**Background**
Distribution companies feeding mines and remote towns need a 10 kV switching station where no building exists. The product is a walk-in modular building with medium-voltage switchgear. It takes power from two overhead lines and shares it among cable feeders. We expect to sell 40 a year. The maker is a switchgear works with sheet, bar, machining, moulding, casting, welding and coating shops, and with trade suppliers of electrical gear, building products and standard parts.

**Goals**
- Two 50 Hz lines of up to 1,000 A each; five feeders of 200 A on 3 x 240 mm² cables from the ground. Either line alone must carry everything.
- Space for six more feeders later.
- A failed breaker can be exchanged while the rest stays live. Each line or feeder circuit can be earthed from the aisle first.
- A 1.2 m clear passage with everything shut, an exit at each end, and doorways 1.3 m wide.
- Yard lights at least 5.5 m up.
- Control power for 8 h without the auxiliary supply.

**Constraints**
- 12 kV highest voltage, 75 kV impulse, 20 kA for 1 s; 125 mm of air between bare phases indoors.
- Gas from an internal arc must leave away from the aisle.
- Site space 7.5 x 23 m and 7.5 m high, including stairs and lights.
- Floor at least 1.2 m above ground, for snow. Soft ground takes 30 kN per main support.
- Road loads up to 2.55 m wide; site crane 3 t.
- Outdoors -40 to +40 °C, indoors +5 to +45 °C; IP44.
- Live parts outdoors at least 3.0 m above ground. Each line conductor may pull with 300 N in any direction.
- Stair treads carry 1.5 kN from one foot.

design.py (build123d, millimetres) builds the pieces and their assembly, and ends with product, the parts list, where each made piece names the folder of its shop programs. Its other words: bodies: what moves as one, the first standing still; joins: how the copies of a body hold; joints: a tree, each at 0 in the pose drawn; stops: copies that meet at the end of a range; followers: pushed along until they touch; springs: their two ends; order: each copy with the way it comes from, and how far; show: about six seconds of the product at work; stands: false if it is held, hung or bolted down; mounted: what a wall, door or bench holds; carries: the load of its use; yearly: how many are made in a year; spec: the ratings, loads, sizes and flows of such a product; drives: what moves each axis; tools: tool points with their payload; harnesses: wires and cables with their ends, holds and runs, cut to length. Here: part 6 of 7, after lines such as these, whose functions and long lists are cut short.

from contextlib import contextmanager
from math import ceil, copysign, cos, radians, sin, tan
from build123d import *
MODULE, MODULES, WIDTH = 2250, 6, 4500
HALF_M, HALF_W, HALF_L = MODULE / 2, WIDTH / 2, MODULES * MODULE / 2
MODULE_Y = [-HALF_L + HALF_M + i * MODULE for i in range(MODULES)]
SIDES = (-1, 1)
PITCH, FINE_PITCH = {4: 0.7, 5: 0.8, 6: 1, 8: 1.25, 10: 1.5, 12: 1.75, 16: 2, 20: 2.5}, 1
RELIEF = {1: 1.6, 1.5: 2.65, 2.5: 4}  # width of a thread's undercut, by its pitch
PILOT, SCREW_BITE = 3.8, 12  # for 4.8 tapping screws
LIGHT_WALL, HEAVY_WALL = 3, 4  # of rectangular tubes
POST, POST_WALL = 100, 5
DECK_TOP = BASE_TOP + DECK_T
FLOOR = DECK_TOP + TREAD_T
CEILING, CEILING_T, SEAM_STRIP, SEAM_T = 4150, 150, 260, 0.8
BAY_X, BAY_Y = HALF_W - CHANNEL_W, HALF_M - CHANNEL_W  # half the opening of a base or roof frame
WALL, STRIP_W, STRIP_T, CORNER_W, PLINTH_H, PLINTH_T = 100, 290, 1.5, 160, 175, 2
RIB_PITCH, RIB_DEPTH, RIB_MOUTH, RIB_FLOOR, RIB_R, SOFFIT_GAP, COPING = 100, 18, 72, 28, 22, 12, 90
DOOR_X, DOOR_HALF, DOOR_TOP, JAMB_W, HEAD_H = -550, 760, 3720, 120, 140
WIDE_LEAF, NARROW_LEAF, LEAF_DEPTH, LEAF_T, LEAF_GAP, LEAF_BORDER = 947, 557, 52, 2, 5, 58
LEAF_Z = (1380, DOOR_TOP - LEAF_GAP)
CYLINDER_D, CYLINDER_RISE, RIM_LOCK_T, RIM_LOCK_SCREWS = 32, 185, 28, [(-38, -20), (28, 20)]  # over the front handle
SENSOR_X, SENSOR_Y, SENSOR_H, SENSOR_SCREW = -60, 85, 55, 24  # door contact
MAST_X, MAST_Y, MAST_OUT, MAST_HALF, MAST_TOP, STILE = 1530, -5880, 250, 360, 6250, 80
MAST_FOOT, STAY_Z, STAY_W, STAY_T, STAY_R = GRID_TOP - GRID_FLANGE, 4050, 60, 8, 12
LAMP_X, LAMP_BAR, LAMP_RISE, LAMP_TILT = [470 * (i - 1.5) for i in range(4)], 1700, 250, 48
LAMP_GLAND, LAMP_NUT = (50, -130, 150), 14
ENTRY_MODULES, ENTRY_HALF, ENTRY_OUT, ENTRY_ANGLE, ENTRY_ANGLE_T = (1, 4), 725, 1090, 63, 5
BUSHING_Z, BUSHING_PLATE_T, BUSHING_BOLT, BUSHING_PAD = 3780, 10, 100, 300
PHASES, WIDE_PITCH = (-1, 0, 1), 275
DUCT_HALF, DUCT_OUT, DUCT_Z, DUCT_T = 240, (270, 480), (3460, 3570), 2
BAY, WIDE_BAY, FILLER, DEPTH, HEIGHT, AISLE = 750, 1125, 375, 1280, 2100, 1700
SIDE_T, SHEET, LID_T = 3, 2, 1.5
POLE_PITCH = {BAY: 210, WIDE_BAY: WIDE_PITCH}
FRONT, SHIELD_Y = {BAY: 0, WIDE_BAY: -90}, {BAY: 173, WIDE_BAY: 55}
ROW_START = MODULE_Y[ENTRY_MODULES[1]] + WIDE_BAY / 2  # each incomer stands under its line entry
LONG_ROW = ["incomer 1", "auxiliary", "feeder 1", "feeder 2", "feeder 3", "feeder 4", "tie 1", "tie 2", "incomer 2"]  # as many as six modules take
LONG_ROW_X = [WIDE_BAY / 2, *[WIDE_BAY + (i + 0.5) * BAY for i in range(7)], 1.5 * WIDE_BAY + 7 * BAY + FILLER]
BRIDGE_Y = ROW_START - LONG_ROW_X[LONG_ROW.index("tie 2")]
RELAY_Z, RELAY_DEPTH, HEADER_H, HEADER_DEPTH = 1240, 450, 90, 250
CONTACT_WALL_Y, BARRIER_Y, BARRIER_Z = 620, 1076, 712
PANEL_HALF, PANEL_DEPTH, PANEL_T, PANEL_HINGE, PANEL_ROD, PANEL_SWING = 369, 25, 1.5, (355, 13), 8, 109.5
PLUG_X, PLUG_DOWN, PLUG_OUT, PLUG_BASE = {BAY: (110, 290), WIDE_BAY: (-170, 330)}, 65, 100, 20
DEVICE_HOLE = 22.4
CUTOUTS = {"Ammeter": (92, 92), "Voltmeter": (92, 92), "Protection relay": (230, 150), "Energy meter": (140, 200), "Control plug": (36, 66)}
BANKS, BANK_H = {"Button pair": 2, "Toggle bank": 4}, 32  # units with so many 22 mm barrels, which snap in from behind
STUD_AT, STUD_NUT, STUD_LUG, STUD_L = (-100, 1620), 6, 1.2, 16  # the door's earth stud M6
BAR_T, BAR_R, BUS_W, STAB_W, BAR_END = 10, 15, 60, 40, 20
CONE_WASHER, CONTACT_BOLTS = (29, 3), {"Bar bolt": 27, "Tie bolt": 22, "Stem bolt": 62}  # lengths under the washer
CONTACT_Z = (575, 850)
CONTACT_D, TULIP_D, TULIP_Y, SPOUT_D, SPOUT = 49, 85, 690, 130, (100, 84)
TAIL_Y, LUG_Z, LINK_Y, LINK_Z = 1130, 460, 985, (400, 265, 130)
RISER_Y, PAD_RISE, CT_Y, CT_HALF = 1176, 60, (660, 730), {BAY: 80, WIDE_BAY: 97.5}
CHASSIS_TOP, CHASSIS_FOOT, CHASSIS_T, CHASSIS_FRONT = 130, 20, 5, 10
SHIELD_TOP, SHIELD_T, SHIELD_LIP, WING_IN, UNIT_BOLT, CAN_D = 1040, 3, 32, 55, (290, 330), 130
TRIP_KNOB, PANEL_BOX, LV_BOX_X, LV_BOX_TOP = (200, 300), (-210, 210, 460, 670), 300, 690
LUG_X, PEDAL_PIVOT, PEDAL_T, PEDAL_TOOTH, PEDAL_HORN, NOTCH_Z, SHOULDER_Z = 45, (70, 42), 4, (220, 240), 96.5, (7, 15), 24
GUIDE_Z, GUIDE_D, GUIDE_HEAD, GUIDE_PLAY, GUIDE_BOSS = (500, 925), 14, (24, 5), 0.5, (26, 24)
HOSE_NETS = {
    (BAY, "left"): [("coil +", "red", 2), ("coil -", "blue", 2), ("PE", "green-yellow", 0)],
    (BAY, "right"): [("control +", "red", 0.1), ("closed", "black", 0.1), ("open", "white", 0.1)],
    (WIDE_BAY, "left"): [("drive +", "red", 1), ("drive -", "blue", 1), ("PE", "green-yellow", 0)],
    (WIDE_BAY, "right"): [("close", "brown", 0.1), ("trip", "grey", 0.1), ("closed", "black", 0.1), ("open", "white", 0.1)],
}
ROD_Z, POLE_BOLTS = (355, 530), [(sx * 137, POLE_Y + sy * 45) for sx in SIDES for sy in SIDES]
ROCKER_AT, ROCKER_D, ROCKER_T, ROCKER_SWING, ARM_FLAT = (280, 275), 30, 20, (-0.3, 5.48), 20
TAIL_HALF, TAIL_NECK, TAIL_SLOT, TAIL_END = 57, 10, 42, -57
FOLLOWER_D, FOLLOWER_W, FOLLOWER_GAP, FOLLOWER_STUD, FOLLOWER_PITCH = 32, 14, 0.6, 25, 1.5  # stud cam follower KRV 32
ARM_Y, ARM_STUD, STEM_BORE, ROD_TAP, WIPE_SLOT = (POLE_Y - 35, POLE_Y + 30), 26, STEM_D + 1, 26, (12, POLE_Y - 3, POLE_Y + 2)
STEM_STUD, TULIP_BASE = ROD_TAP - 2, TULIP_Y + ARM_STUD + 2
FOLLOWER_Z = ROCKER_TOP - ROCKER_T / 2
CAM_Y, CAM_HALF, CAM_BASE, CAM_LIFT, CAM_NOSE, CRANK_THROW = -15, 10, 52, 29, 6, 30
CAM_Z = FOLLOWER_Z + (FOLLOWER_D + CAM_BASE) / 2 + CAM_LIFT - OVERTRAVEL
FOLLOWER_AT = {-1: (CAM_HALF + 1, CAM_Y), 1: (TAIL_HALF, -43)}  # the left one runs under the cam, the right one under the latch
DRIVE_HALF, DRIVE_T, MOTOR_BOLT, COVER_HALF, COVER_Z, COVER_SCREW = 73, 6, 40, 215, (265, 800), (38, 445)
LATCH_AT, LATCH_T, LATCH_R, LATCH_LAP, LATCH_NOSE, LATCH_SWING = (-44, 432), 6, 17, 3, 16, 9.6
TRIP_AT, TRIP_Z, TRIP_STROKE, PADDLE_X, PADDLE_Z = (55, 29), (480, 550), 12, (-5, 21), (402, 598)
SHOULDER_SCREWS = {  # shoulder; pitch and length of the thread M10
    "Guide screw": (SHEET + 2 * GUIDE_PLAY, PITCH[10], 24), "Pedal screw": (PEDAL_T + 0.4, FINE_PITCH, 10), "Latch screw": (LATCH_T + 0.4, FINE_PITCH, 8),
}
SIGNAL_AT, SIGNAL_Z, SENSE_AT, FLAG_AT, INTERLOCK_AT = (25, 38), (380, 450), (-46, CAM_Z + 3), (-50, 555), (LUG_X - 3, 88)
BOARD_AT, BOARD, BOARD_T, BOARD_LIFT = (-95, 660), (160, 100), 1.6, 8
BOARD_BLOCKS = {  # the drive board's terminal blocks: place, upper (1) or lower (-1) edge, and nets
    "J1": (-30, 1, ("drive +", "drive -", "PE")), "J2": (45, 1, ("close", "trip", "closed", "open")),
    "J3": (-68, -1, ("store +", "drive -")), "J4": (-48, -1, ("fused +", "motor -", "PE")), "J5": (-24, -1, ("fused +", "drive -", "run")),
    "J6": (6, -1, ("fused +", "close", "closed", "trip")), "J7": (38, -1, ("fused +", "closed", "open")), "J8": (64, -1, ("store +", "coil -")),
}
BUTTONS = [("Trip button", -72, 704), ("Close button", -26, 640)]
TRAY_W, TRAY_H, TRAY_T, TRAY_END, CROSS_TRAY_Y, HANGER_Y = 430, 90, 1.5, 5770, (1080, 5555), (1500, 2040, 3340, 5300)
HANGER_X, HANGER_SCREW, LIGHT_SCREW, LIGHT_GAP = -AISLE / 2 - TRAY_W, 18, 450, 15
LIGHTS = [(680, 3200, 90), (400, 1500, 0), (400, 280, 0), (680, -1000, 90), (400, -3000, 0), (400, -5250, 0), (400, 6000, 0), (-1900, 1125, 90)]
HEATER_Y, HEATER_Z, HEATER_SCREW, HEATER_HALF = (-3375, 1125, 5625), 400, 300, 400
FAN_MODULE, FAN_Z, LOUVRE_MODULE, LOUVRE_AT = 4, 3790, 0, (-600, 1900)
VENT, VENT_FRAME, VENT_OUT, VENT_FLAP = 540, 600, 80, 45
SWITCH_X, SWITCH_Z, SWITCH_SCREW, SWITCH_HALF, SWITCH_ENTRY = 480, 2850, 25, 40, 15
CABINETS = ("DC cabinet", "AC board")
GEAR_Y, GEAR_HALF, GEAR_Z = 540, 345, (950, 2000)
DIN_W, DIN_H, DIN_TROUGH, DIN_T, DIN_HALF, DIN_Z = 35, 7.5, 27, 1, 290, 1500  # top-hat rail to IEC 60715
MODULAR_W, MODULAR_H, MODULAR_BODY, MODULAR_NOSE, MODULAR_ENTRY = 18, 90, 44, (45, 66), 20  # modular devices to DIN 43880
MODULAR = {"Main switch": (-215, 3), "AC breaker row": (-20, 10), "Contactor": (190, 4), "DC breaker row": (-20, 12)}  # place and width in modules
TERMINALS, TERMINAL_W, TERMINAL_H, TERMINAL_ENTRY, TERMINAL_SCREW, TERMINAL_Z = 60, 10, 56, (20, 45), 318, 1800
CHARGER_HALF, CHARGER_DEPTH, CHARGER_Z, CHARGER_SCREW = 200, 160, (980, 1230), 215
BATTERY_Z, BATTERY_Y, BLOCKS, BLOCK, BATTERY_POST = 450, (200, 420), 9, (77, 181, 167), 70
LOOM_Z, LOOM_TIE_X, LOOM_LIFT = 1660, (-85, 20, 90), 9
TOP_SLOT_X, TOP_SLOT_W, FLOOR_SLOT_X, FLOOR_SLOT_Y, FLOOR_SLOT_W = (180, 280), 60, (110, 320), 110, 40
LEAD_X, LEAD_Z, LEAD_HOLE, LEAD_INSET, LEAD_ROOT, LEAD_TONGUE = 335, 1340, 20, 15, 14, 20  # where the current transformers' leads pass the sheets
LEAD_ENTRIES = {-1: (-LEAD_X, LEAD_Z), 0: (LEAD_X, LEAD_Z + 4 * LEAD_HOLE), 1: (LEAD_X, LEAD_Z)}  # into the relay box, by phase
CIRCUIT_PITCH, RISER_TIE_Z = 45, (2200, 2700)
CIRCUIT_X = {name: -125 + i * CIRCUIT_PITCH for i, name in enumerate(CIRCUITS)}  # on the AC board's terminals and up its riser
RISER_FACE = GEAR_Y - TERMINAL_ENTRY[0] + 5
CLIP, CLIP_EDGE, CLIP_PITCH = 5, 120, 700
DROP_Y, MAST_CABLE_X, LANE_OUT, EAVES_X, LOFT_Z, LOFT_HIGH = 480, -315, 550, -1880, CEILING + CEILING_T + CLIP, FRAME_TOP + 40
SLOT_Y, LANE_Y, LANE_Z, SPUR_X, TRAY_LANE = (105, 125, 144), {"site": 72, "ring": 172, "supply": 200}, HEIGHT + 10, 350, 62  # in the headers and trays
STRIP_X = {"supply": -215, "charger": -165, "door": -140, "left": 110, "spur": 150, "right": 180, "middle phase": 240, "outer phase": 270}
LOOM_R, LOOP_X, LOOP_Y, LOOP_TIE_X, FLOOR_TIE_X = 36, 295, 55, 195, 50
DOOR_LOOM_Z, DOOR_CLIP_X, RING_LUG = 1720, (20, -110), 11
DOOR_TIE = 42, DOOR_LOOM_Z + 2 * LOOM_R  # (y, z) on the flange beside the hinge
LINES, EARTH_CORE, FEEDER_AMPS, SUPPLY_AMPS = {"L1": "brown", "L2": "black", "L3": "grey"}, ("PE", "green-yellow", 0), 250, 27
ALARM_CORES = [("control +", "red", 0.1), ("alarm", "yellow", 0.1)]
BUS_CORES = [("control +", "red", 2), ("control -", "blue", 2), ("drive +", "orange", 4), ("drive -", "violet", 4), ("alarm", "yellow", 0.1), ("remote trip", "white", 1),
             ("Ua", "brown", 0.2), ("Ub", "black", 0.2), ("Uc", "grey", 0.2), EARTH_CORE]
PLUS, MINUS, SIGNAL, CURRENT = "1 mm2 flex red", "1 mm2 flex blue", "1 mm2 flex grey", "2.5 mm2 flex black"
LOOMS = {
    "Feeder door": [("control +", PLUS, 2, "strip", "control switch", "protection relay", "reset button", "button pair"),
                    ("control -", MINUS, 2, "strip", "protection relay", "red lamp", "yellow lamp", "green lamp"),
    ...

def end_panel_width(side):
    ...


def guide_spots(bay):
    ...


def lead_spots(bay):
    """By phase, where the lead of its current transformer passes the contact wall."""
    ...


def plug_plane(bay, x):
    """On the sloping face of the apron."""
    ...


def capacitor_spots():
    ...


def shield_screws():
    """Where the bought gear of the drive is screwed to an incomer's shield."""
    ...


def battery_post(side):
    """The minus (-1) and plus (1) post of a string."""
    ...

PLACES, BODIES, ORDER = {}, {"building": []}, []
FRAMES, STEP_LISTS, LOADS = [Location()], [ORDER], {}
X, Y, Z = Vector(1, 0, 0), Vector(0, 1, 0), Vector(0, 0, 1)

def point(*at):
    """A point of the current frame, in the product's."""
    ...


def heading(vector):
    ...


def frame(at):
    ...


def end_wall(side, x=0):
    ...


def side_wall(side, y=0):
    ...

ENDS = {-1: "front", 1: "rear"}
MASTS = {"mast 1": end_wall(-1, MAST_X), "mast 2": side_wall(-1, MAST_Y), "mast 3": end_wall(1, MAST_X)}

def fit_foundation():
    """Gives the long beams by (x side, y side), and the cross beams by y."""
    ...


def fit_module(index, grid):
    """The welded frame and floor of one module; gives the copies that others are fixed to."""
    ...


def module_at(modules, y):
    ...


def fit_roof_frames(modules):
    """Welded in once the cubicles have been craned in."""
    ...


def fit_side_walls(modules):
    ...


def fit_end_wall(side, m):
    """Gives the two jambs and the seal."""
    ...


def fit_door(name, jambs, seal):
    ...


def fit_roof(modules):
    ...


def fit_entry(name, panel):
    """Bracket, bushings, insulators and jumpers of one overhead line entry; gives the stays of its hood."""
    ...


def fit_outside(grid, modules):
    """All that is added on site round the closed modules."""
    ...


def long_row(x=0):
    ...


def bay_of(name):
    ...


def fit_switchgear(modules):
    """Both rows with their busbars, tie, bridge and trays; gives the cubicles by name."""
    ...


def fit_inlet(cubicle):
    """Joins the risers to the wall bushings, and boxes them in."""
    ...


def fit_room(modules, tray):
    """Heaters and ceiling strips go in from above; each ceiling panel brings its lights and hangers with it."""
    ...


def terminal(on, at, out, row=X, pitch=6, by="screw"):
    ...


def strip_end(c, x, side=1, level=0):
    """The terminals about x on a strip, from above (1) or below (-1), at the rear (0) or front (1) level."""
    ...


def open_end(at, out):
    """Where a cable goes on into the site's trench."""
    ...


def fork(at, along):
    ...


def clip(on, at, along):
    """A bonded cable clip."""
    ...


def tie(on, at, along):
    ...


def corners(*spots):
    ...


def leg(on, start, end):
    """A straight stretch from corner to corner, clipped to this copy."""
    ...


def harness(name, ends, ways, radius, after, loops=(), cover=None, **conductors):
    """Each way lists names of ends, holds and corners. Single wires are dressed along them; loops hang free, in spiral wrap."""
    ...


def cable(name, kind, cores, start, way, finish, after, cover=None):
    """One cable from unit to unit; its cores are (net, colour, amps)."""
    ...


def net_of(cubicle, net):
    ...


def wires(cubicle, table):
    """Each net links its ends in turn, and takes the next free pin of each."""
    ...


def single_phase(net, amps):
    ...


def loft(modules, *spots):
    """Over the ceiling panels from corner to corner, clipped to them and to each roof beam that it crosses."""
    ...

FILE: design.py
def wire_services(modules, board):
    """From the AC board up its riser and through the roof space: heaters, fan, door contacts, floodlights and lights."""
    after, wall_x, end_y = "High roof rail-2", WALL + CLIP - HALF_W, HALF_L - WALL - CLIP

    def circuit(name, kind, cores, goal, way, load):
        """Each has its own lane along the building, up to the goal, from where the way goes on."""
        with frame(board["frame"]):
            x, y = CIRCUIT_X[name], RISER_FACE - CLIP
            start, ties, top = strip_end(board, x), [tie(board["riser"], (x, y, z), Z) for z in RISER_TIE_Z], point(x, y, LOFT_HIGH - FLOOR)
        lane = top[0] - LANE_OUT - (x if goal[1] > top[1] else -x)
        spots = [(goal[0], top[1])] if goal[0] > lane else [(lane, top[1]), (lane, goal[1])]
        cable(name, kind, cores, start, [*ties, top, *loft(modules, top, *spots * (abs(spots[0][0] - top[0]) > 2 * CLIP_EDGE), goal), *way], load, after)

    drops = [(f"heater {n}", y, "3x2.5", 8.7, (WALL + 60, HEATER_HALF, FLOOR + HEATER_Z)) for n, y in enumerate(HEATER_Y, 1)]
    for name, middle, kind, amps, (out, half, z) in [*drops, ("fan", MODULE_Y[FAN_MODULE], "3x1.5", 1.8, (WALL + 8, VENT / 2, FAN_Z - 100))]:
        x, y = out - HALF_W, middle + DROP_Y
        down = leg(module_at(modules, y)["wall", -1], (wall_x, y, CEILING - 250), (wall_x, y, z + 100))[1:-1]
        way = [*corners((EAVES_X - 50, y, LOFT_HIGH), (wall_x, y, LOFT_HIGH)), *down, point(x, y, z)]
        circuit(name, kind, single_phase(name, amps), (EAVES_X, y), way, terminal(LOADS[name], (x, middle + half, z), Y, Z))

    for side, name in ENDS.items():
        with frame(end_wall(side, DOOR_X)):
            y, z, goal = WALL + CLIP, DOOR_TOP - SENSOR_H, point(SENSOR_X, 2 * WALL, 0)
            down = leg(module_at(modules, goal[1])["transom"], (SENSOR_X, y, CEILING - 200), (SENSOR_X, y, DOOR_TOP + HEAD_H))[1:-1]
            way = [point(SENSOR_X, y, LOFT_HIGH), *down, *corners((SENSOR_X + 70, y, z - 50), (SENSOR_X, SENSOR_Y, z - 50))]
            contact = terminal(LOADS[f"{name} door"], (SENSOR_X, SENSOR_Y, z), -Z)
        circuit(f"{name} door", "2x0.75", ALARM_CORES, goal, way, contact)

    for name, at in MASTS.items():
        stile, lamps = LOADS[name]
        with frame(at):
            x, (gland, y, z), cores, gap = MAST_CABLE_X, LAMP_GLAND, single_phase(name, 7), -SOFFIT_GAP / 2
            y, z, low, goal = -y - MAST_OUT, z + MAST_TOP, MAST_TOP - 100, point(x, HALF_W + EAVES_X, 0)
            up = leg(stile, (x, -MAST_OUT, STAY_Z), (x, -MAST_OUT, low))
            way = [*corners((x, HALF_W + EAVES_X - 50, LOFT_HIGH), (x, -STAY_W, LOFT_HIGH), (x, gap, CEILING + 20), (x, gap, STAY_Z)), *up, *corners((x, y, low), (LAMP_X[0] - gland, y, low))]
            glands = [[terminal(lamp, (u + s * gland, y, z), -Z) for s in SIDES] for lamp, u in zip(lamps, LAMP_X)]
            for later in (*up[1:-1], glands[0][0]):
                later["after"] = "@" + name
            for n, (u, v) in enumerate(zip(LAMP_X, LAMP_X[1:]), 1):
                cable(f"{name} link {n}", "3x2.5", cores, glands[n - 1][1], corners((u + gland, y, z - 90), (v - gland, y, z - 90)), glands[n][0], "@" + name)
        circuit(name, "3x2.5", cores, goal, way, glands[0][0])

    def switch_drop(side):
        x, top = SWITCH_X + side * SWITCH_ENTRY, SWITCH_Z + SWITCH_HALF
        return [point(x, -end_y, LOFT_HIGH), *leg(modules[0]["end", 1], (x, -end_y, CEILING - 100), (x, -end_y, top))[1:-1]], terminal(LOADS["lights"], (x, -end_y, top), Z)

    circuit("lights", "3x1.5", single_phase("lights", 2.5), (SWITCH_X + 100, 100 - end_y), *switch_drop(1))
    way, start = switch_drop(-1)
    for n, (x, y, _) in enumerate(sorted(LIGHTS, key=lambda light: light[1]), 1):
        entries, tops = [terminal(LOADS[x, y], (x, y + s * 20, CEILING - LIGHT_GAP), Z) for s in SIDES], [point(x, y + s * 20, LOFT_HIGH) for s in SIDES]
        cable(f"light {n}", "3x1.5", single_phase("lights on", 2.5), start, [*reversed(way), *loft(modules, way[0], tops[0]), tops[0]], entries[0], after)
        way, start = tops[1:], entries[1]


def trunk(start, along, y, z, holds, drops):
    """A loom along x, with its holds by x; each drop, (x, the way on from there), leaves it at a fork. Gives the ways."""
    *drops, (last, tail) = sorted(drops, key=lambda drop: drop[0] * along.X)
    forks = {x: fork((x - along.X * LOOM_R, y, z), along) for x, _ in drops}
    stations = {**holds, **{x - along.X * LOOM_R: hold for x, hold in forks.items()}}
    passed = [stations[x] for x in sorted(stations, reverse=along.X < 0) if (last - x) * along.X > 0]
    return [[*start, *passed, point(last, y, z), *tail], *[[forks[x], point(x, y, z), *way] for x, way in drops]]

def door_loom(c, x):
    """From the back of a case at x, under its roof, and in a loop beside the hinge to the door. Gives that way, and the door's ends, ways and loop."""
    lift = LOOM_LIFT if len(c["devices"]) > 2 else CLIP
    y, z, ends, drops = PANEL_T + lift, HEIGHT - SHEET - lift, {}, []
    for copy, piece, u, v in c["devices"]:
        name, side = piece.lower() + " 2" * (piece.lower() in ends), 1 if v < DOOR_LOOM_Z else -1
        if any(a == u and v < b < DOOR_LOOM_Z for *_, a, b in c["devices"]):  # it stands under another, and is reached from the side
            ends[name] = terminal(copy, (u + DEVICE_HOLE / 2, y, v), X, Z)
            drops.append((u + 50, [point(u + 50, y, v), name]))
        else:
            height = CUTOUTS[piece][1] if piece in CUTOUTS else BANK_H if piece in BANKS else DEVICE_HOLE
            ends[name] = terminal(copy, (u, y, v + side * height / 2), Z * side)
            drops.append((u, [clip(c["door"], (u, PANEL_T + CLIP - 1, (v + DOOR_LOOM_Z) / 2), Z * -side)] * (abs(DOOR_LOOM_Z - v) > 300) + [name]))
    ends["door"] = terminal(c["stud"], (STUD_AT[0], PANEL_T + STUD_NUT, STUD_AT[1]), Z, Y, by="ring M6")
    drops.append((STUD_AT[0], ["door"]))
    ear = PANEL_HALF - PANEL_T - lift, DOOR_TIE[0]
    above, below = tie(c["box"], (LOOP_TIE_X, LOOP_Y, z), X), tie(c["door"], (*ear, DOOR_TIE[1]), -Z)
    roof = [*leg(c["box"], (x, c["back"] - TERMINAL_ENTRY[0], z), (0, LOOP_Y, z)), above]
    ways = trunk([below, *corners((*ear, DOOR_LOOM_Z), (LOOP_X, y, DOOR_LOOM_Z))], -X, y, DOOR_LOOM_Z, {u: clip(c["door"], (u, PANEL_T + CLIP, DOOR_LOOM_Z), -X) for u in DOOR_CLIP_X}, drops)
    for item in (below, *ends.values(), *[hold for way in ways for hold in way if isinstance(hold, dict) and "on" in hold]):
        item["after"] = copy  # the door is wired on the bench
    return roof, ends, ways, [above, point(LOOP_X, LOOP_Y, z), point(LOOP_X, LOOP_Y + 60, z - 130), point(*ear, DOOR_LOOM_Z + 4 * LOOM_R), below]


def wire_cubicle(name, bay, c, door):
    """In the relay box's frame: the door's loom, the leads of the apron's sockets, and those of the current transformers."""
    front, wall, floor = FRONT[bay], c["back"] - CLIP, RELAY_Z + SHEET + CLIP
    roof, ends, ways, loop = door_loom(c, STRIP_X["door"])
    harness(f"{name} loom", {"strip": strip_end(c, STRIP_X["door"]), **ends}, [["strip", *roof], *ways], LOOM_R, c["strip"], [loop], wires=wires(name, LOOMS[door]))
    for side, x, plug in zip(("left", "right"), PLUG_X[bay], c.get("plugs", ())):
        u, gap = STRIP_X[side], min(max(x, FLOOR_SLOT_X[0]), FLOOR_SLOT_X[1])
        with frame(Pos(0, -front)):
            base = plug_plane(bay, x).offset(-PLUG_BASE)
            socket, behind = terminal(plug, base.origin, -base.z_dir), base.origin - base.z_dir * LOOM_R
            tail = [point(*behind)]
            if abs(gap - x) > LOOM_R:
                tail[:0] = [point(gap, behind.Y, behind.Z), clip(c["shelf"], ((gap + x) / 2, behind.Y, RELAY_Z - SHEET - CLIP), -X)]
        way = [*leg(c["box"], (u, wall, LOOM_Z + CLIP_EDGE), (u, wall, floor))[1:], *leg(c["box"], (u, wall, floor), (gap, FLOOR_SLOT_Y + CLIP, floor))[1:], *tail]
        table = [(net, f"1.5 mm2 {colour}", amps, "strip", "socket") for net, colour, amps in HOSE_NETS[bay, side]]
        harness(f"{name} {side} socket", {"strip": strip_end(c, u, -1), "socket": socket}, [["strip", *way, "socket"]], LOOM_R / 2, plug, wires=wires(name, table))
    for phase, core in c["transformers"].items():
        side, (x, z), letter = phase or 1, lead_spots(bay)[phase], "abc"[phase + 1]
        lane, u = (x, side * STRIP_X["outer phase"]) if phase else (x - LEAD_INSET, STRIP_X["middle phase"])
        entry, top = LEAD_ENTRIES[phase]
        with frame(Pos(0, -front)):
            y, middle, crown = CONTACT_WALL_Y - CLIP, sum(CT_Y) / 2, CONTACT_Z[0] + CT_HALF[bay] + CLIP
            if phase:
                start, way = terminal(core, (side * (POLE_PITCH[bay] + CT_HALF[bay]), middle, z), X * side, Z, by="lead"), [point(x, middle, z)]
            else:
                slant = (X + Z).normalized()
                start = terminal(core, Vector(0, middle, CONTACT_Z[0]) + slant * CT_HALF[bay], slant, Y, by="lead")
                way = [point(CT_HALF[bay] + CLIP, middle, crown), clip(c["transformers"][1], (WIDE_PITCH, middle, crown), X), point(x, middle, z)]
            out, back = (130, 350) if phase and bay == WIDE_BAY else (80, 220)
            way.append(tie(c["wall"], (x, CONTACT_WALL_Y + SHEET + LEAD_TONGUE / 2, z), -Y))
            way += [*corners((x, y - out, z), (lane, y - out, z + back - 100)), *leg(c["wall"], (lane, y, z + back), (lane, y, top - 200)), point(entry, y, top)]
        way += [tie(c["box"], (entry, c["back"] - LEAD_TONGUE / 2, top), -Y), point(entry, wall - 80, top), clip(c["box"], (u, wall, LOOM_Z), Z)]
        cores = [(net_of(name, "I" + letter), "brown", 5), (net_of(name, "In"), "blue", 5)]
        cable(f"{name} transformer {letter}", "2x2.5", cores, start, way, strip_end(c, u, -1), core, "grey sleeve")


def wire_cabinet(name, c):
    """The gear plate is wired on the bench; what leads to the case and the door follows when they are there."""
    y, entry = GEAR_Y - LOOM_LIFT, GEAR_Y - DIN_H - MODULAR_ENTRY

    def poles(piece, side, shift=0, pitch=MODULAR_W):
        return terminal(c[piece], (MODULAR[piece][0] + shift, entry, DIN_Z + side * MODULAR_H / 2), Z * side, pitch=pitch)

    roof, ends, ways, loop = door_loom(c, GEAR_HALF - 8)
    row, under = ("DC" if name == "DC cabinet" else "AC") + " breaker row", DIN_Z - MODULAR_H - 50
    ends.update(strip=strip_end(c, STRIP_X["door"], -1), breakers=poles(row, 1))
    drops = [(MODULAR[row][0], ["breakers"]), (GEAR_HALF - 8, [clip(c["plate"], (GEAR_HALF - 8, GEAR_Y - CLIP, GEAR_Z[1] - 80), Z), *roof])]
    if name == "AC board":
        x, main, comb = MODULAR["Contactor"][0], MODULAR["Main switch"][0], -3.5 * MODULAR_W
        ends.update({"contactor": poles("Contactor", 1, pitch=12), "contactor out": poles("Contactor", -1)})
        over_rail = [point(x + 70, y - 2 * CLIP, DIN_Z), clip(c["plate"], (x + 70, GEAR_Y - CLIP, under + 50), -Z)]
        drops += [(x, ["contactor"]), (x + 70, [*over_rail, *corners((x + 70, y, under), (x, entry, under)), "contactor out"])]
        for link, first, way, last in (("incoming", strip_end(c, STRIP_X["supply"], -1), [], poles("Main switch", 1)),
                                       ("comb", poles("Main switch", -1), corners((main, entry, under), (MODULAR[row][0] + comb, entry, under)), poles(row, -1, comb))):
            table = [(line if link == "incoming" else f"{line} comb", f"10 mm2 {colour}", SUPPLY_AMPS, "source", "load") for line, colour in LINES.items()]
            harness(f"{name} {link}", {"source": first, "load": last}, [["source", *way, "load"]], LOOM_R, c["strip"], wires=wires(name, table))
    else:
        (x, u, z), (front, rear), side = battery_post(1), BATTERY_Y, DIN_HALF + 10
        z += BATTERY_Z
        down = fork((side, y, z + 200), -Z)
        ends.update({"charger": terminal(c["charger"], (CHARGER_HALF - 40, entry, CHARGER_Z[1]), Z, pitch=TERMINAL_W),
                     "plus": terminal(c["strings"][1], (x, front + u, z), Z), "minus": terminal(c["strings"][0], (x, rear + u, z), Z)})
        drops += [(CHARGER_HALF - 40, ["charger"]), (side, [*leg(c["plate"], (side, GEAR_Y - CLIP, LOOM_Z), (side, GEAR_Y - CLIP, GEAR_Z[0]))[1:-1], down])]
        ways += [[down, *corners((side, y, z + 120), (x, v + u, z + 60)), post] for v, post in ((front, "plus"), (rear, "minus"))]
        posts = {"source": terminal(c["strings"][0], (-x, rear - u, z), Z), "load": terminal(c["strings"][1], (-x, front - u, z), Z)}
        harness("battery link", posts, [["source", *corners((-x, rear - u, z + 50), (-x, front - u, z + 50)), "load"]], LOOM_R, c["strings"][0],
                wires=[["battery middle", "source.1", "load.1", "4 mm2 black", 10]])
    ties = {u: tie(c["plate"], (u, y, LOOM_Z), X) for u in LOOM_TIE_X}
    ways += trunk(["strip", point(STRIP_X["door"], y, LOOM_Z)], X, y, LOOM_Z, ties, drops)
    harness(f"{name} loom", ends, ways, LOOM_R, c["strip"], [loop], wires=wires(name, LOOMS[name]))


def block_mouth(block, out=0):
    """So far outside the wire entries of one of the drive board's terminal blocks."""
    x, side, _ = BOARD_BLOCKS[block]
    return BOARD_AT[0] + x, SHIELD_Y[WIDE_BAY] - BOARD_LIFT - 7, BOARD_AT[1] + side * (BOARD[1] / 2 - 2 + out)


def board_end(board, block):
    return {"board": board, "ref": block, "at": point(*block_mouth(block)), "out": heading(Z * BOARD_BLOCKS[block][1])}


def wire_drive(name, board, shield, gear):
    """From the lower edge of the drive board to all that an incomer's truck carries."""
    y, front = SHIELD_Y[WIDE_BAY] - CLIP + 1, FRONT[WIDE_BAY]

    def lead(block, label, ends, ways, nets=None):
        links = nets or [list(ends)] * len(BOARD_BLOCKS[block][2])
        table = [(net, {"+": PLUS, "-": MINUS, "PE": "1 mm2 flex green-yellow"}.get(net.split()[-1], SIGNAL), 1, "board", *link) for net, link in zip(BOARD_BLOCKS[block][2], links)]
        ways[0][:0] = ["board", point(*block_mouth(block, 35))]
        harness(f"{name} {label}", {"board": board_end(board, block), **ends}, ways, LOOM_R / 2, gear["cans"][-1], wires=wires(name, table))

    x, low, (left, right) = block_mouth("J3")[0], CHASSIS_TOP + 40, [(u - copysign(CAN_D / 2, u), v, CHASSIS_TOP + 40) for u, v in capacitor_spots()]
    cans, split = {side: terminal(can, at, X * -s, Z, by="lead") for side, can, at, s in zip(("left", "right"), gear["cans"], (left, right), SIDES)}, fork((x, y, low + 30), -Z)
    lead("J3", "capacitor leads", cans, [[*leg(shield, (x, y, TRIP_Z[1] + 80), (x, y, low + 30))[1:-1], split], [split, *corners((x, y, low), (left[0] + 40, *left[1:])), "left"],
                                         [split, *leg(shield, (x, y, low), (right[0] - 100, y, low)), point(right[0] - 40, *right[1:]), "right"]])
    top = (-DRIVE_HALF - 40, CAM_Y, CAM_Z + 200)
    lead("J4", "motor lead", {"motor": terminal(gear["motor"], top, Z, by="lead")}, [[point(*top[:2], top[2] + 22), "motor"]])
    side = (SENSE_AT[0], front + 20, SENSE_AT[1] + 9.5)
    lead("J5", "sensor lead", {"sensor": terminal(gear["sensor"], side, Z, by="lead")},
         [[point(-70, y, TRIP_Z[1]), clip(shield, (-60, y, TRIP_Z[0] + 20), -Z), *corners((-60, y, LATCH_AT[1]), (*side[:2], LATCH_AT[1])), "sensor"]])
    backs, split = {piece.lower(): (copy, (u, front + 45, z)) for copy, (piece, u, z) in zip(gear["buttons"], BUTTONS)}, fork((block_mouth("J6")[0], 0, BOARD_AT[1] - 45), Z)
    lead("J6", "button leads", {end: {**terminal(copy, at, Y), "after": copy} for end, (copy, at) in backs.items()},
         [[point(block_mouth("J6")[0], 0, block_mouth("J6", 35)[2]), split], *[[split, point(at[0], 0, at[2]), end] for end, (_, at) in backs.items()]],
         [["close button"]] * 2 + [["trip button"]] * 2)
    top = (SIGNAL_AT[0] - 6, SIGNAL_AT[1] - 4, SIGNAL_Z[1])
    lead("J7", "switch leads", {"switch": terminal(gear["switch"], top, Z, Y, by="lead")}, [[point(*top[:2], TRIP_Z[1]), "switch"]])
    side = (TRIP_AT[0] - 19, TRIP_AT[1], TRIP_Z[1])
    lead("J8", "coil lead", {"coil": terminal(gear["coil"], side, Z, Y, by="lead")}, [[point(*side[:2], side[2] + 35), "coil"]])


def through_top(c, x, side, y=SLOT_Y[1], level=0):
    """From the strip at x up through the left (-1) or right (1) slot of a case, into the header. Gives the end and the way."""
    with frame(c["frame"]):
        rise = (x, c["back"] - TERMINAL_ENTRY[level], TERMINAL_Z + 190 - 30 * level)
        return strip_end(c, x, 1, level), corners(rise, (side * (y - 35), y, HEIGHT - 80), (side * TOP_SLOT_X[1], y, LANE_Z + 2))


def on_top(c, x, y, z=LANE_Z):
    with frame(c["frame"]):
        return clip(c["box"], (x, y, z), X)


def wire_rows(cubicles, trays, after):
    """The ring of control and metering voltages through all relay boxes, the auxiliary supply, and the two cables to the site."""
    edge = TOP_SLOT_X[1] + TOP_SLOT_W + 10

    def link(name, kind, cores, start, way, finish):
        cable(name, kind, cores, start[0], [*start[1], *way, *reversed(finish[1])], finish[0], after)

    def lane(y, first, last):
        names = [*LONG_ROW, *CABINETS]
        return [on_top(cubicles[name], 0, y - FRONT[bay_of(name)]) for name in names[names.index(first):names.index(last) + 1]]

    def in_tray(tray, start, end):
        z = FLOOR + LANE_Z + TRAY_T
        return leg(trays[tray], (*start, z), (*end, z))[1:-1]

    def over_aisle(n, x0, x1):
        """Through a window, along a cross tray, and through the next window."""
        y, z, half = CROSS_TRAY_Y[n] - TRAY_LANE, FLOOR + HEIGHT + TRAY_H / 2 - 8, copysign(AISLE / 2, x0)
        return [*corners((x0, y, z), (half, y, z)), *in_tray(n, (0.8 * half, y), (-0.8 * half, y)), *corners((-half, y, z), (x1, y, z))]

    for left, right in zip(LONG_ROW, [*LONG_ROW[1:], "DC cabinet"]):
        a, b = cubicles[left], cubicles[right]
        clips = [on_top(a, edge, SLOT_Y[1])] + [on_top(b, -edge, SLOT_Y[1])] * ("incomer 2" in (left, right))
        link(f"bus to {left}", "10x2.5", BUS_CORES, through_top(a, 0, 1, level=1), clips, through_top(b, 0, -1))
    first, last, battery, board = [cubicles[name] for name in ("incomer 1", "feeder 5", *CABINETS)]
    near, far = [(AISLE + TRAY_W) / 2 + s * TRAY_LANE for s in SIDES]
    start, turns = BRIDGE_Y + 2 * BAY + CLIP_EDGE, [y - TRAY_LANE - CLIP_EDGE for y in CROSS_TRAY_Y]
    way = [on_top(first, -edge, SLOT_Y[1]), *in_tray("end", (near, ROW_START + CLIP_EDGE), (near, turns[1])), *over_aisle(1, near, -far),
           *in_tray("main", (-far, turns[1]), (-far, start)), on_top(last, edge, SLOT_Y[2])]
    link("bus to feeder 5", "10x2.5", BUS_CORES, through_top(first, 0, -1), way, through_top(last, STRIP_X["spur"], 1, SLOT_Y[2]))
    way = [on_top(last, edge, SLOT_Y[1]), *in_tray("main", (-near, start), (-near, turns[0])), *over_aisle(0, -near, AISLE / 2 + LANE_Y["ring"]),
           on_top(cubicles["feeder 2"], edge, LANE_Y["ring"]), *lane(LANE_Y["ring"], "feeder 3", "incomer 2"), on_top(battery, -edge, SLOT_Y[2])]
    link("bus return", "10x2.5", BUS_CORES, through_top(last, 0, 1), way, through_top(battery, -STRIP_X["spur"], -1, SLOT_Y[2]))

    auxiliary, supply = cubicles["auxiliary"], [*[(line, colour, SUPPLY_AMPS) for line, colour in LINES.items()], ("N", "blue", 10), EARTH_CORE]
    with frame(auxiliary["frame"]):
        x, floor = STRIP_X["spur"], RELAY_Z + SHEET + 12
        way = [*corners((x, auxiliary["back"] - TERMINAL_ENTRY[0], LOOM_Z - 100), (-x, 300, floor + 60), (-x, FLOOR_SLOT_Y, floor)),
               tie(auxiliary["box"], (FLOOR_TIE_X, FLOOR_SLOT_Y, floor), X), *corners((FLOOR_SLOT_X[1] - 50, FLOOR_SLOT_Y, floor), (LV_BOX_X, UNIT_BOLT[1], LV_BOX_TOP + 150))]
        metering = [(net_of("auxiliary", net + " winding"), f"{colour} 1.5 mm2", amps) for net, colour, amps in BUS_CORES if net.startswith("U")]
        cable("transformer flex", "8x10 flex", supply + metering, strip_end(auxiliary, x, -1), way, terminal(auxiliary["unit"], (LV_BOX_X, UNIT_BOLT[1], LV_BOX_TOP), Z, by="lead"), "@auxiliary truck")
    way = [on_top(auxiliary, edge, SLOT_Y[2]), *lane(LANE_Y["supply"], "feeder 1", "DC cabinet"), on_top(board, -edge, SLOT_Y[2])]
    link("AC supply", "5x10", supply, through_top(auxiliary, STRIP_X["spur"], 1, SLOT_Y[2]), way, through_top(board, STRIP_X["supply"], -1, SLOT_Y[2]))
    link("charger supply", "5x2.5", single_phase("charger", 11) + ALARM_CORES, through_top(board, STRIP_X["charger"], -1), [on_top(battery, edge, SLOT_Y[1], LANE_Z - 3)], through_top(battery, -STRIP_X["charger"], 1))

    def to_site(n, start, way):
        y, z = way[-1][1], sum(DUCT_Z) / 2
        x = HALF_W + sum(DUCT_OUT) / 2
        cable(f"site cable {n}", "10x2.5", BUS_CORES, start[0], [*start[1], *way, point(x, y, z)], open_end((x, y, 0), Z), after)

    way = [on_top(battery, edge, SLOT_Y[0]), *[on_top(board, x, LANE_Y["site"]) for x in (0, edge)]]
    with frame(board["frame"]):
        way += corners((BAY / 2 + 80, LANE_Y["site"], LANE_Z), (BAY / 2 + 80, DEPTH, LANE_Z + 20))
    to_site(1, through_top(battery, 88, 1, SLOT_Y[0]), way)
    tie_cubicle = cubicles["tie 1"]
    end, rise = through_top(tie_cubicle, STRIP_X["spur"], 1, SLOT_Y[2])
    with frame(tie_cubicle["frame"]):
        way = [*corners((TOP_SLOT_X[1] - 50, SLOT_Y[2], LANE_Z + 30), (SPUR_X, SLOT_Y[2], LANE_Z + 30), (SPUR_X, HEADER_DEPTH + 20, LANE_Z + 30)),
               *leg(tie_cubicle["roof"], (SPUR_X, RELAY_DEPTH, LANE_Z + LID_T), (SPUR_X, DEPTH, LANE_Z + LID_T))]
    to_site(2, (end, rise[:-1]), way)


# ---------------------------------------------------------------- the whole building
def erect():
    grid = fit_foundation()
    modules = [fit_module(i, grid) for i in range(MODULES)]
    cubicles, tray = fit_switchgear(modules)
    fit_roof_frames(modules)
    fit_side_walls(modules)
    for n, (i, x) in enumerate(zip(reversed(ENTRY_MODULES), (LONG_ROW_X[0], LONG_ROW_X[-1])), 1):
        with frame(side_wall(1, MODULE_Y[i])):
            modules[i]["stays"] = fit_entry(f"line entry {n}", modules[i]["wall", 1])
        with frame(long_row(x)):
            fit_inlet(cubicles[f"incomer {n}"])
    for (side, name), m in zip(ENDS.items(), (modules[0], modules[-1])):
        doorway = fit_end_wall(side, m)
        with frame(end_wall(side, DOOR_X)):
            fit_door(name, *doorway)
    fit_room(modules, tray)
    fit_roof(modules)
    fit_outside(grid, modules)
    wire_services(modules, cubicles["AC board"])


erect()

# ---------------------------------------------------------------- materials and finishes
STEEL, GALVANISED, ALUMINIUM, COPPER, EPOXY = "mild steel S235", "galvanised steel DX51D", "aluminium 5052-H32", "copper ETP", "cast epoxy"
BLUE, WHITE, GREY, ZINC = "#2478d2 paint", "#eceef0 paint", "#bcbdbb paint", "zinc steel"
NAVY, BEIGE, RED, RESIN, PORCELAIN = "#16308c paint", "#b9b7a4 paint", "#c0281e paint", "#7a2e22 plastic", "#d4d6d8 plastic"


def made(material, finish, **more):
    return {"material": material, "finish": finish, **more}


def bought(name, finish, grams, **more):
    return {"bought": name, "finish": finish, "grams": grams, **more}


def sandwich(thick, wide, high, remark=""):
    """Basalt wool of 110 kg/m3 between two painted 0.5 skins."""
    name = f"sandwich panel {thick} mm, steel and basalt wool, cut to {wide:.0f} x {high:.0f}{remark}"
    return bought(name, WHITE, round(wide * high * (8.5 + 0.11 * thick) / 1000))


def tapped(d, start, end, male=False, pitch=None):
    return {"male": male, "d": d, "pitch": pitch or PITCH[d], "from": list(start), "to": list(end)}


def shoulder_thread(piece):
    _, pitch, length = SHOULDER_SCREWS[piece]
    return tapped(10, (0, 0, -RELIEF[pitch]), (0, 0, -length), male=True, pitch=pitch)


def washer_screw(piece):
    length = CONTACT_BOLTS[piece]
    name = f"hexagon screw M12 x {length + CONE_WASHER[1]}, 8.8, with captive conical washer, DIN 6900-5"
    return bought(name, ZINC, round(31 + 0.75 * length), material="bolt steel 23MnB4", threads=[tapped(12, (0, 0, 0), (0, 0, -length), male=True)])


def drilling(start, end):
    """A captive 4.8 screw that cuts its own thread."""
    return {"male": True, "d": 4.8, "pitch": -1.6, "from": list(start), "to": list(end)}


def lug_thread(bay):
    y, z = FRONT[bay] + PEDAL_PIVOT[0], PEDAL_PIVOT[1]
    return tapped(10, (LUG_X, y, z), (LUG_X - CHASSIS_T, y, z), pitch=FINE_PITCH)


def block_threads(bay):
    y = CONTACT_WALL_Y + SHEET
    return [tapped(10, (x, y, z), (x, y + GUIDE_BOSS[1], z)) for x, z in guide_spots(bay)]


def unit_threads():
    return [tapped(10, (s * UNIT_BOLT[0], UNIT_BOLT[1], CHASSIS_TOP), (s * UNIT_BOLT[0], UNIT_BOLT[1], CHASSIS_TOP - 10), male=True) for s in SIDES]


def shield_threads(piece):
    return [tapped(5, (x, SHIELD_Y[WIDE_BAY], z), (x, SHIELD_Y[WIDE_BAY] + 2 * SHIELD_T, z), male=True) for x, z in shield_screws()[piece]]


def copies(name, piece):
    return [at * piece for at in PLACES[name]]


PIECES = {
    "Pile": made(STEEL, GREY),
    "Middle pile": made(STEEL, GREY),
    "Middle gusset": made(STEEL, GREY),
    "Lower gusset": made(STEEL, GREY),
    "Upper gusset": made(STEEL, GREY),
    "Pile cap": made(STEEL, GREY),
    "Grid beam": made(STEEL, GREY),
    "Grid cross beam": made(STEEL, GREY),
    "Web stiffener": made(STEEL, GREY),
    "Base beam": made(STEEL, BLUE),
    "Base end": made(STEEL, BLUE),
    "Floor joist": made(STEEL, BLUE),
    "Roof beam": made(STEEL, WHITE),
    "Roof end": made(STEEL, WHITE),
    "Post": made(STEEL, WHITE),
    "Lifting eye": made(STEEL, WHITE),
    "Belly sheet": made(GALVANISED, ZINC),
    "Floor wool": bought("basalt wool mat 160 mm, 40 kg/m3", "#c9b46a felt", 58000, material="ceramic fibre board"),
    "Floor deck": made(STEEL, GREY),
    "Tread sheet": made(ALUMINIUM, "aluminium"),
    "Third belly sheet": made(GALVANISED, ZINC),
    "Third floor wool": bought("basalt wool mat 160 mm, 40 kg/m3, cut for the third module", "#c9b46a felt", 58000, material="ceramic fibre board"),
    "Third floor deck": made(STEEL, GREY),
    "Third tread sheet": made(ALUMINIUM, "aluminium"),
    "Fourth belly sheet": made(GALVANISED, ZINC),
    "Fourth floor wool": bought("basalt wool mat 160 mm, 40 kg/m3, cut for the fourth module", "#c9b46a felt", 58000, material="ceramic fibre board"),
    "Fourth floor deck": made(STEEL, GREY),
    "Fourth tread sheet": made(ALUMINIUM, "aluminium"),
    "First ceiling panel": sandwich(CEILING_T, 2 * BAY_X, 2 * BAY_Y, ", hole pattern A"),
    "Second ceiling panel": sandwich(CEILING_T, 2 * BAY_X, 2 * BAY_Y, ", hole pattern B"),
    "Third ceiling panel": sandwich(CEILING_T, 2 * BAY_X, 2 * BAY_Y, ", hole pattern C"),
    "Fourth ceiling panel": sandwich(CEILING_T, 2 * BAY_X, 2 * BAY_Y, ", hole pattern D"),
    "Fifth ceiling panel": sandwich(CEILING_T, 2 * BAY_X, 2 * BAY_Y, ", hole pattern E"),
    "Sixth ceiling panel": sandwich(CEILING_T, 2 * BAY_X, 2 * BAY_Y, ", hole pattern F"),
    "Ceiling strip": made(GALVANISED, WHITE),
    "Wall panel": sandwich(WALL, MODULE - 2 * POST, CEILING - DECK_TOP),
    "Heater panel": sandwich(WALL, MODULE - 2 * POST, CEILING - DECK_TOP, ", drilled for a heater"),
    "Outlet panel": sandwich(WALL, MODULE - 2 * POST, CEILING - DECK_TOP, ", with high air opening"),
    "Intake panel": sandwich(WALL, MODULE - 2 * POST, CEILING - DECK_TOP, ", with low air opening"),
    "Entry panel": sandwich(WALL, MODULE - 2 * POST, CEILING - DECK_TOP, ", with bushing opening"),
    "First duct panel": sandwich(WALL, MODULE - 2 * POST, CEILING - DECK_TOP, ", with duct opening A"),
    "Second duct panel": sandwich(WALL, MODULE - 2 * POST, CEILING - DECK_TOP, ", with duct opening B"),
    "Narrow end panel": sandwich(WALL, end_panel_width(-1), CEILING - FLOOR),
    "Wide end panel": sandwich(WALL, end_panel_width(1), CEILING - FLOOR),
    "Transom panel": sandwich(WALL, 2 * DOOR_HALF, CEILING - DOOR_TOP - HEAD_H),
    "Joint strip": made(GALVANISED, BLUE),
    "Corner strip": made(GALVANISED, BLUE),
    "Plinth": made(STEEL, BLUE),
    "Fascia bracket": made(STEEL, BLUE),
    "Side fascia": made(GALVANISED, BLUE),
    "End fascia": made(GALVANISED, BLUE),
    "Fascia corner": made(GALVANISED, BLUE),
    "Low roof rail": made(STEEL, GREY),
    "High roof rail": made(STEEL, GREY),
    "Roof sheet": made(GALVANISED, BLUE),
    "Door jamb": made(STEEL, BLUE),
    "Door head": made(STEEL, BLUE),
    "Door seal": bought("EPDM door seal 20 x 20, welded into a frame", "black rubber", 1800, material="rubber EPDM"),
    "Meeting seal": bought("self-adhesive EPDM sealing strip 20 x 7.5, cut to 2335", "black rubber", 250, material="rubber EPDM"),
    "Wide leaf": made(STEEL, BLUE),
    "Narrow leaf": made(STEEL, BLUE),
    "Wide infill": sandwich(LEAF_DEPTH - LEAF_T, WIDE_LEAF, LEAF_Z[1] - LEAF_Z[0]),
    "Entrance infill": sandwich(LEAF_DEPTH - LEAF_T, WIDE_LEAF, LEAF_Z[1] - LEAF_Z[0], ", bored for a rim lock"),
    "Narrow infill": sandwich(LEAF_DEPTH - LEAF_T, NARROW_LEAF, LEAF_Z[1] - LEAF_Z[0]),
    "Hinge pin half": bought("weld-on lift-off hinge 24 x 120", BLUE, 560, material=STEEL),
    "Hinge socket half": bought("weld-on lift-off hinge 24 x 120", BLUE, 480, material=STEEL),
    "Exit plate": made(STEEL, BLUE),
    "Lock plate": made(STEEL, BLUE),
    "Rim lock": bought("rim deadlock, backset 60, with cylinder, thumb turn and self-drilling screws", ZINC, 950, material=STEEL, threads=[drilling((x, LEAF_DEPTH, z), (x, LEAF_DEPTH - SCREW_BITE, z)) for x, z in RIM_LOCK_SCREWS]),
    "Door handle": made(STEEL, BLUE),
    "Handle collar": made(STEEL, BLUE),
    "Exit spindle": made(STEEL, BLUE),
    "Latch tongue": made(STEEL, ZINC),
    "Flush bolt": made(STEEL, ZINC),
    "Bolt plate": made(STEEL, BLUE),
    "Door contact": bought("inductive door switch, two-wire, 24 to 250 V 0.3 A, with captive screws M5", "dark grey plastic", 90, threads=[tapped(5, (s * SENSOR_SCREW, 0, 0), (s * SENSOR_SCREW, 0, 2 * LIGHT_WALL), male=True) for s in SIDES]),
    "Landing side": made(STEEL, BLUE),
    "Landing bearer": made(STEEL, BLUE),
    "Landing deck": made(STEEL, BLUE),
    "Landing leg": made(STEEL, BLUE),
    "Landing brace": made(STEEL, BLUE),
    "Right stringer": made(STEEL, BLUE),
    "Left stringer": made(STEEL, BLUE),
    "Stair tread": made(STEEL, BLUE),
    "Rail post": made(STEEL, BLUE),
    "Side rail": made(STEEL, BLUE),
    "Front rail": made(STEEL, BLUE),
    "Knee rail": made(STEEL, BLUE),
    "Hand rail": made(STEEL, BLUE),
    "Long hand rail": made(STEEL, BLUE),
    "Stair toe board": made(STEEL, BLUE),
    "Mast outrigger": made(STEEL, GREY),
    "Mast stay": made(STEEL, GREY),
    "Mast stile": made(STEEL, GREY),
    "Mast rung": made(STEEL, GREY),
    "Cage hoop": made(STEEL, GREY),
    "Cage strap": made(STEEL, GREY),
    "Floodlight bar": made(STEEL, GREY),
    "Floodlight": bought("floodlight 230 V 400 W IP65 with stirrup, weld nut M10 and through-wiring box", "aluminium", 7900, material="aluminium A380", inside="#3a3f48 plastic", threads=[tapped(10, (0, 0, 0), (0, 0, LAMP_NUT))]),
    "Entry rail": made(STEEL, GREY),
    "Entry upright": made(STEEL, GREY),
    "Entry arm": made(STEEL, GREY),
    "Entry strut": made(STEEL, GREY),
    "Hood stay": made(STEEL, GREY),
    "Insulator beam": made(STEEL, GREY),
    "Entry hood": made(STEEL, BLUE),
    "Line insulator": bought("outdoor porcelain support insulator 10 kV, 4 kN, M16 base, with holder for a bar 60 x 10", PORCELAIN, 7500, material="porcelain", threads=[tapped(16, (0, 0, 0), (0, 0, 30))]),
    "Middle jumper": made(COPPER, GREY),
    "Outer jumper": made(COPPER, GREY),
    "Bushing plate": made("stainless steel 304", "#5a4a42 paint"),
    "Wall bushing": bought("outdoor-indoor porcelain wall bushing 10 kV 1250 A with gasket, bar 60 x 10", PORCELAIN, 11000, material="porcelain", threads=[tapped(12, *[(0, -BUSHING_PAD - BUSHING_PLATE_T, -s * BAR_T / 2) for s in SIDES])]),
    "Duct trough": made(STEEL, GREY),
    "Duct back": made(STEEL, GREY),
    "Side sheet": made(GALVANISED, ZINC),
    "Tie side sheet": made(GALVANISED, ZINC),
    "Wide side sheet": made(GALVANISED, ZINC),
    "Row end sheet": made(GALVANISED, ZINC),
    "Relay box side": made(STEEL, BEIGE),
    "Cabinet side": made(STEEL, BEIGE),
    "Long earth bar": made(STEEL, "black paint"),
    "Short earth bar": made(STEEL, "black paint"),
    "Floor pan": made(STEEL, NAVY),
    "Wide floor pan": made(STEEL, NAVY),
    "Notch rail": made(STEEL, NAVY),
    "Wide notch rail": made(STEEL, NAVY),
    "Contact wall": made(GALVANISED, ZINC),
    "Wide contact wall": made(GALVANISED, ZINC),
    "Bus barrier": made(GALVANISED, ZINC),
    "Wide bus barrier": made(GALVANISED, ZINC),
    "Wide back sheet": made(GALVANISED, ZINC),
    "Filler back": made(GALVANISED, ZINC),
    "Filler front": made(STEEL, BEIGE),
    "Riser front": made(STEEL, BEIGE),
    "Relief roof": made(GALVANISED, ZINC),
    "Bridge roof": made(GALVANISED, ZINC),
    "Wide relief roof": made(GALVANISED, ZINC),
    "Relay box": made(STEEL, BEIGE),
    "Cabinet case": made(STEEL, BEIGE),
    "Relay shelf": made(GALVANISED, ZINC),
    "Apron": made(STEEL, NAVY),
    "Wide apron": made(STEEL, NAVY),
    "Incomer door": made(STEEL, BEIGE),
    "Feeder door": made(STEEL, BEIGE),
    "Auxiliary door": made(STEEL, BEIGE),
    "Plain door": made(STEEL, BEIGE),
    "Cabinet door": made(STEEL, BEIGE),
    "Single header": made(STEEL, NAVY),
    "Double header": made(STEEL, NAVY),
    "Long header": made(STEEL, NAVY),
    "Front end cover": made(STEEL, NAVY),
    "Mirrored end cover": made(STEEL, NAVY),
    "Rear end cover": made(STEEL, NAVY),
    "Plain end cover": made(STEEL, NAVY),
    "Inlet box": made(GALVANISED, ZINC),
    "Bridge floor": made(GALVANISED, ZINC),
    "Bridge cover": made(GALVANISED, ZINC),
    "Bridge side": made(GALVANISED, ZINC),
    "Bridge support": made("GPO-3 laminate", RESIN),
    "Riser support": made("GPO-3 laminate", RESIN),
    "Door rod": made(STEEL, ZINC),
    "Cabinet door rod": made(STEEL, BEIGE),
    "Spout block": made(EPOXY, RESIN, threads=block_threads(BAY)),
    "Wide spout block": made(EPOXY, RESIN, threads=block_threads(WIDE_BAY)),
    "Short bus stab": made(COPPER, "copper"),
    "Middle bus stab": made(COPPER, "copper"),
    "Long bus stab": made(COPPER, "copper"),
    "Short dropper": made(COPPER, "copper"),
    "Middle dropper": made(COPPER, "copper"),
    "Long dropper": made(COPPER, "copper"),
    "Cable stab": made(COPPER, "copper"),
    "Line riser": made(COPPER, "copper"),
    "Fixed contact": made(COPPER, "silver"),
    "First busbar": made(COPPER, "copper"),
    "Second busbar": made(COPPER, "copper"),
    "Short row busbar": made(COPPER, "copper"),
    "Upper tie link": made(COPPER, "copper"),
    "Middle tie link": made(COPPER, "copper"),
    "Lower tie link": made(COPPER, "copper"),
    "Long bridge bar": made(COPPER, "copper"),
    "Middle bridge bar": made(COPPER, "copper"),
    "Short bridge bar": made(COPPER, "copper"),
    "Current transformer": bought("window current transformer 600/5 A 10 VA", "black plastic", 4200),
    "Tie transformer": bought("window current transformer 1000/5 A 10 VA", "black plastic", 4200),
    "Ring transformer": bought("ring current transformer 1250/5 A 15 VA", "black plastic", 5200),
    "Cable termination": bought("heat-shrink termination kit 10 kV for 3 x 240, with lugs, M12 bolts and floor seal", "#8a3324 plastic", 3200, threads=[tapped(12, (p * POLE_PITCH[BAY], TAIL_Y + BAR_T / 2, LUG_Z), (p * POLE_PITCH[BAY], TAIL_Y - BAR_T / 2 - 3, LUG_Z), male=True) for p in PHASES]),
    "Shutter": made(ALUMINIUM, RED),
    "Wide shutter": made(ALUMINIUM, RED),
    "Guide screw": made("free-cutting steel 11SMnPb30", ZINC, threads=[shoulder_thread("Guide screw")]),
    "Pedal screw": made("free-cutting steel 11SMnPb30", ZINC, threads=[shoulder_thread("Pedal screw")]),
    "Earthing shaft": made(STEEL, ZINC),
    "Long earthing shaft": made(STEEL, ZINC),
    "Earthing cam": made(STEEL, ZINC),
    "Earthing blades": made(COPPER, "copper"),
    "Wide earthing blades": made(COPPER, "copper"),
    "Blade pivot": made(STEEL, ZINC),
    "Wide blade pivot": made(STEEL, ZINC),
    "Chassis": made(STEEL, NAVY, threads=[lug_thread(BAY)]),
    "Wide chassis": made(STEEL, NAVY, threads=[lug_thread(WIDE_BAY)]),
    "Track roller": bought("stud track roller 62 x 20, M12", "steel", 480, material="bearing steel 100Cr6", threads=[tapped(12, (0, 0, 0), (0, 0, -14), male=True)]),
    "Pedal": made("structural steel S355", "brass"),
    "Shield": made(STEEL, BEIGE),
    "Wide shield": made(STEEL, BEIGE),
    "Shield panel": made(STEEL, BEIGE),
    "Auxiliary front": made(STEEL, BEIGE),
    "Sight glass": bought("snap-in inspection window 110 x 80, smoked polycarbonate", "#23262b plastic", 40, material="PC"),
    "Auxiliary band": made(STEEL, BEIGE),
    "Auxiliary pocket": made(STEEL, BEIGE),
    "Truck handle": made(STEEL, "brass"),
    "Feeder breaker": bought("vacuum breaker module 10 kV 1000 A 20 kA with 220 V magnetic actuator, sleeved contact arms, interlock sensor, two control leads and foot bolts", RESIN, 52000, threads=unit_threads()),
    "Auxiliary transformer": bought("cast-resin auxiliary transformer 10/0.4 kV 25 kVA, losses 650 W, with 100 V metering winding, three fused contact arms and foot bolts", RESIN, 240000, threads=unit_threads()),
    "Trip capacitor": bought("trip storage capacitor 400 V 10 mF, M12 stud", RESIN, 4800, threads=[tapped(12, (0, 0, 0), (0, 0, -16), male=True)]),
    "Pole shelf": made(STEEL, NAVY),
    "Pole casting": made(EPOXY, RESIN),
    "Interrupter bottle": bought("vacuum interrupter 12 kV 1250 A 20 kA", "white plastic", 2100, material="ceramic Al2O3", threads=[tapped(12, (0, 0, CONTACT_Z[1] - ARM_FLAT), (0, 0, CONTACT_Z[1] - ARM_FLAT - 25))]),
    "Moving contact": bought("vacuum interrupter 12 kV 1250 A 20 kA", "copper", 1450, material=COPPER, threads=[tapped(12, (0, 0, ROD_Z[1]), (0, 0, ROD_Z[1] - STEM_STUD), male=True)]),

    "Upper arm": made(COPPER, "silver", threads=[tapped(20, (0, TULIP_Y, 0), (0, TULIP_Y + ARM_STUD, 0), male=True)]),
    "Lower arm": made(COPPER, "silver", threads=[tapped(20, (0, TULIP_Y, 0), (0, TULIP_Y + ARM_STUD, 0), male=True)]),
    "Tulip": bought("sprung tulip contact 49, 1250 A, M20", "silver", 1300, material=COPPER, threads=[tapped(20, (0, TULIP_Y, 0), (0, TULIP_BASE, 0))]),
    "Drive rod": made(EPOXY, RESIN),
    "Main shaft": made(STEEL, ZINC),
    "Rocker": made("structural steel S355", ZINC, threads=[tapped(12, (FOLLOWER_AT[-1][0], y, FOLLOWER_Z), (TAIL_HALF, y, FOLLOWER_Z), pitch=FOLLOWER_PITCH) for _, y in FOLLOWER_AT.values()]),
    "Cam follower": bought("full-complement stud cam follower KRV 32, M12 x 1.5, 14 kN static", "steel", 100, material="bearing steel 100Cr6", threads=[tapped(12, (0, 0, 0), (0, 0, -FOLLOWER_STUD), male=True, pitch=FOLLOWER_PITCH)]),
    "Main bush": made("phosphor bronze", "bronze"),
    "Cam bush": made("phosphor bronze", "bronze"),
    "Drive bracket": made(STEEL, BEIGE),
    "Drive cheek": made(STEEL, BEIGE, threads=[tapped(10, (DRIVE_HALF - DRIVE_T, *LATCH_AT), (DRIVE_HALF, *LATCH_AT), pitch=FINE_PITCH)]),
    "Gearmotor case": bought("worm gear motor 220 V DC 120 W, 8 rpm, 70 N m", "black paint", 4300, threads=[tapped(8, (-DRIVE_HALF, 0, s * MOTOR_BOLT), (-DRIVE_HALF - 18, 0, s * MOTOR_BOLT)) for s in SIDES]),
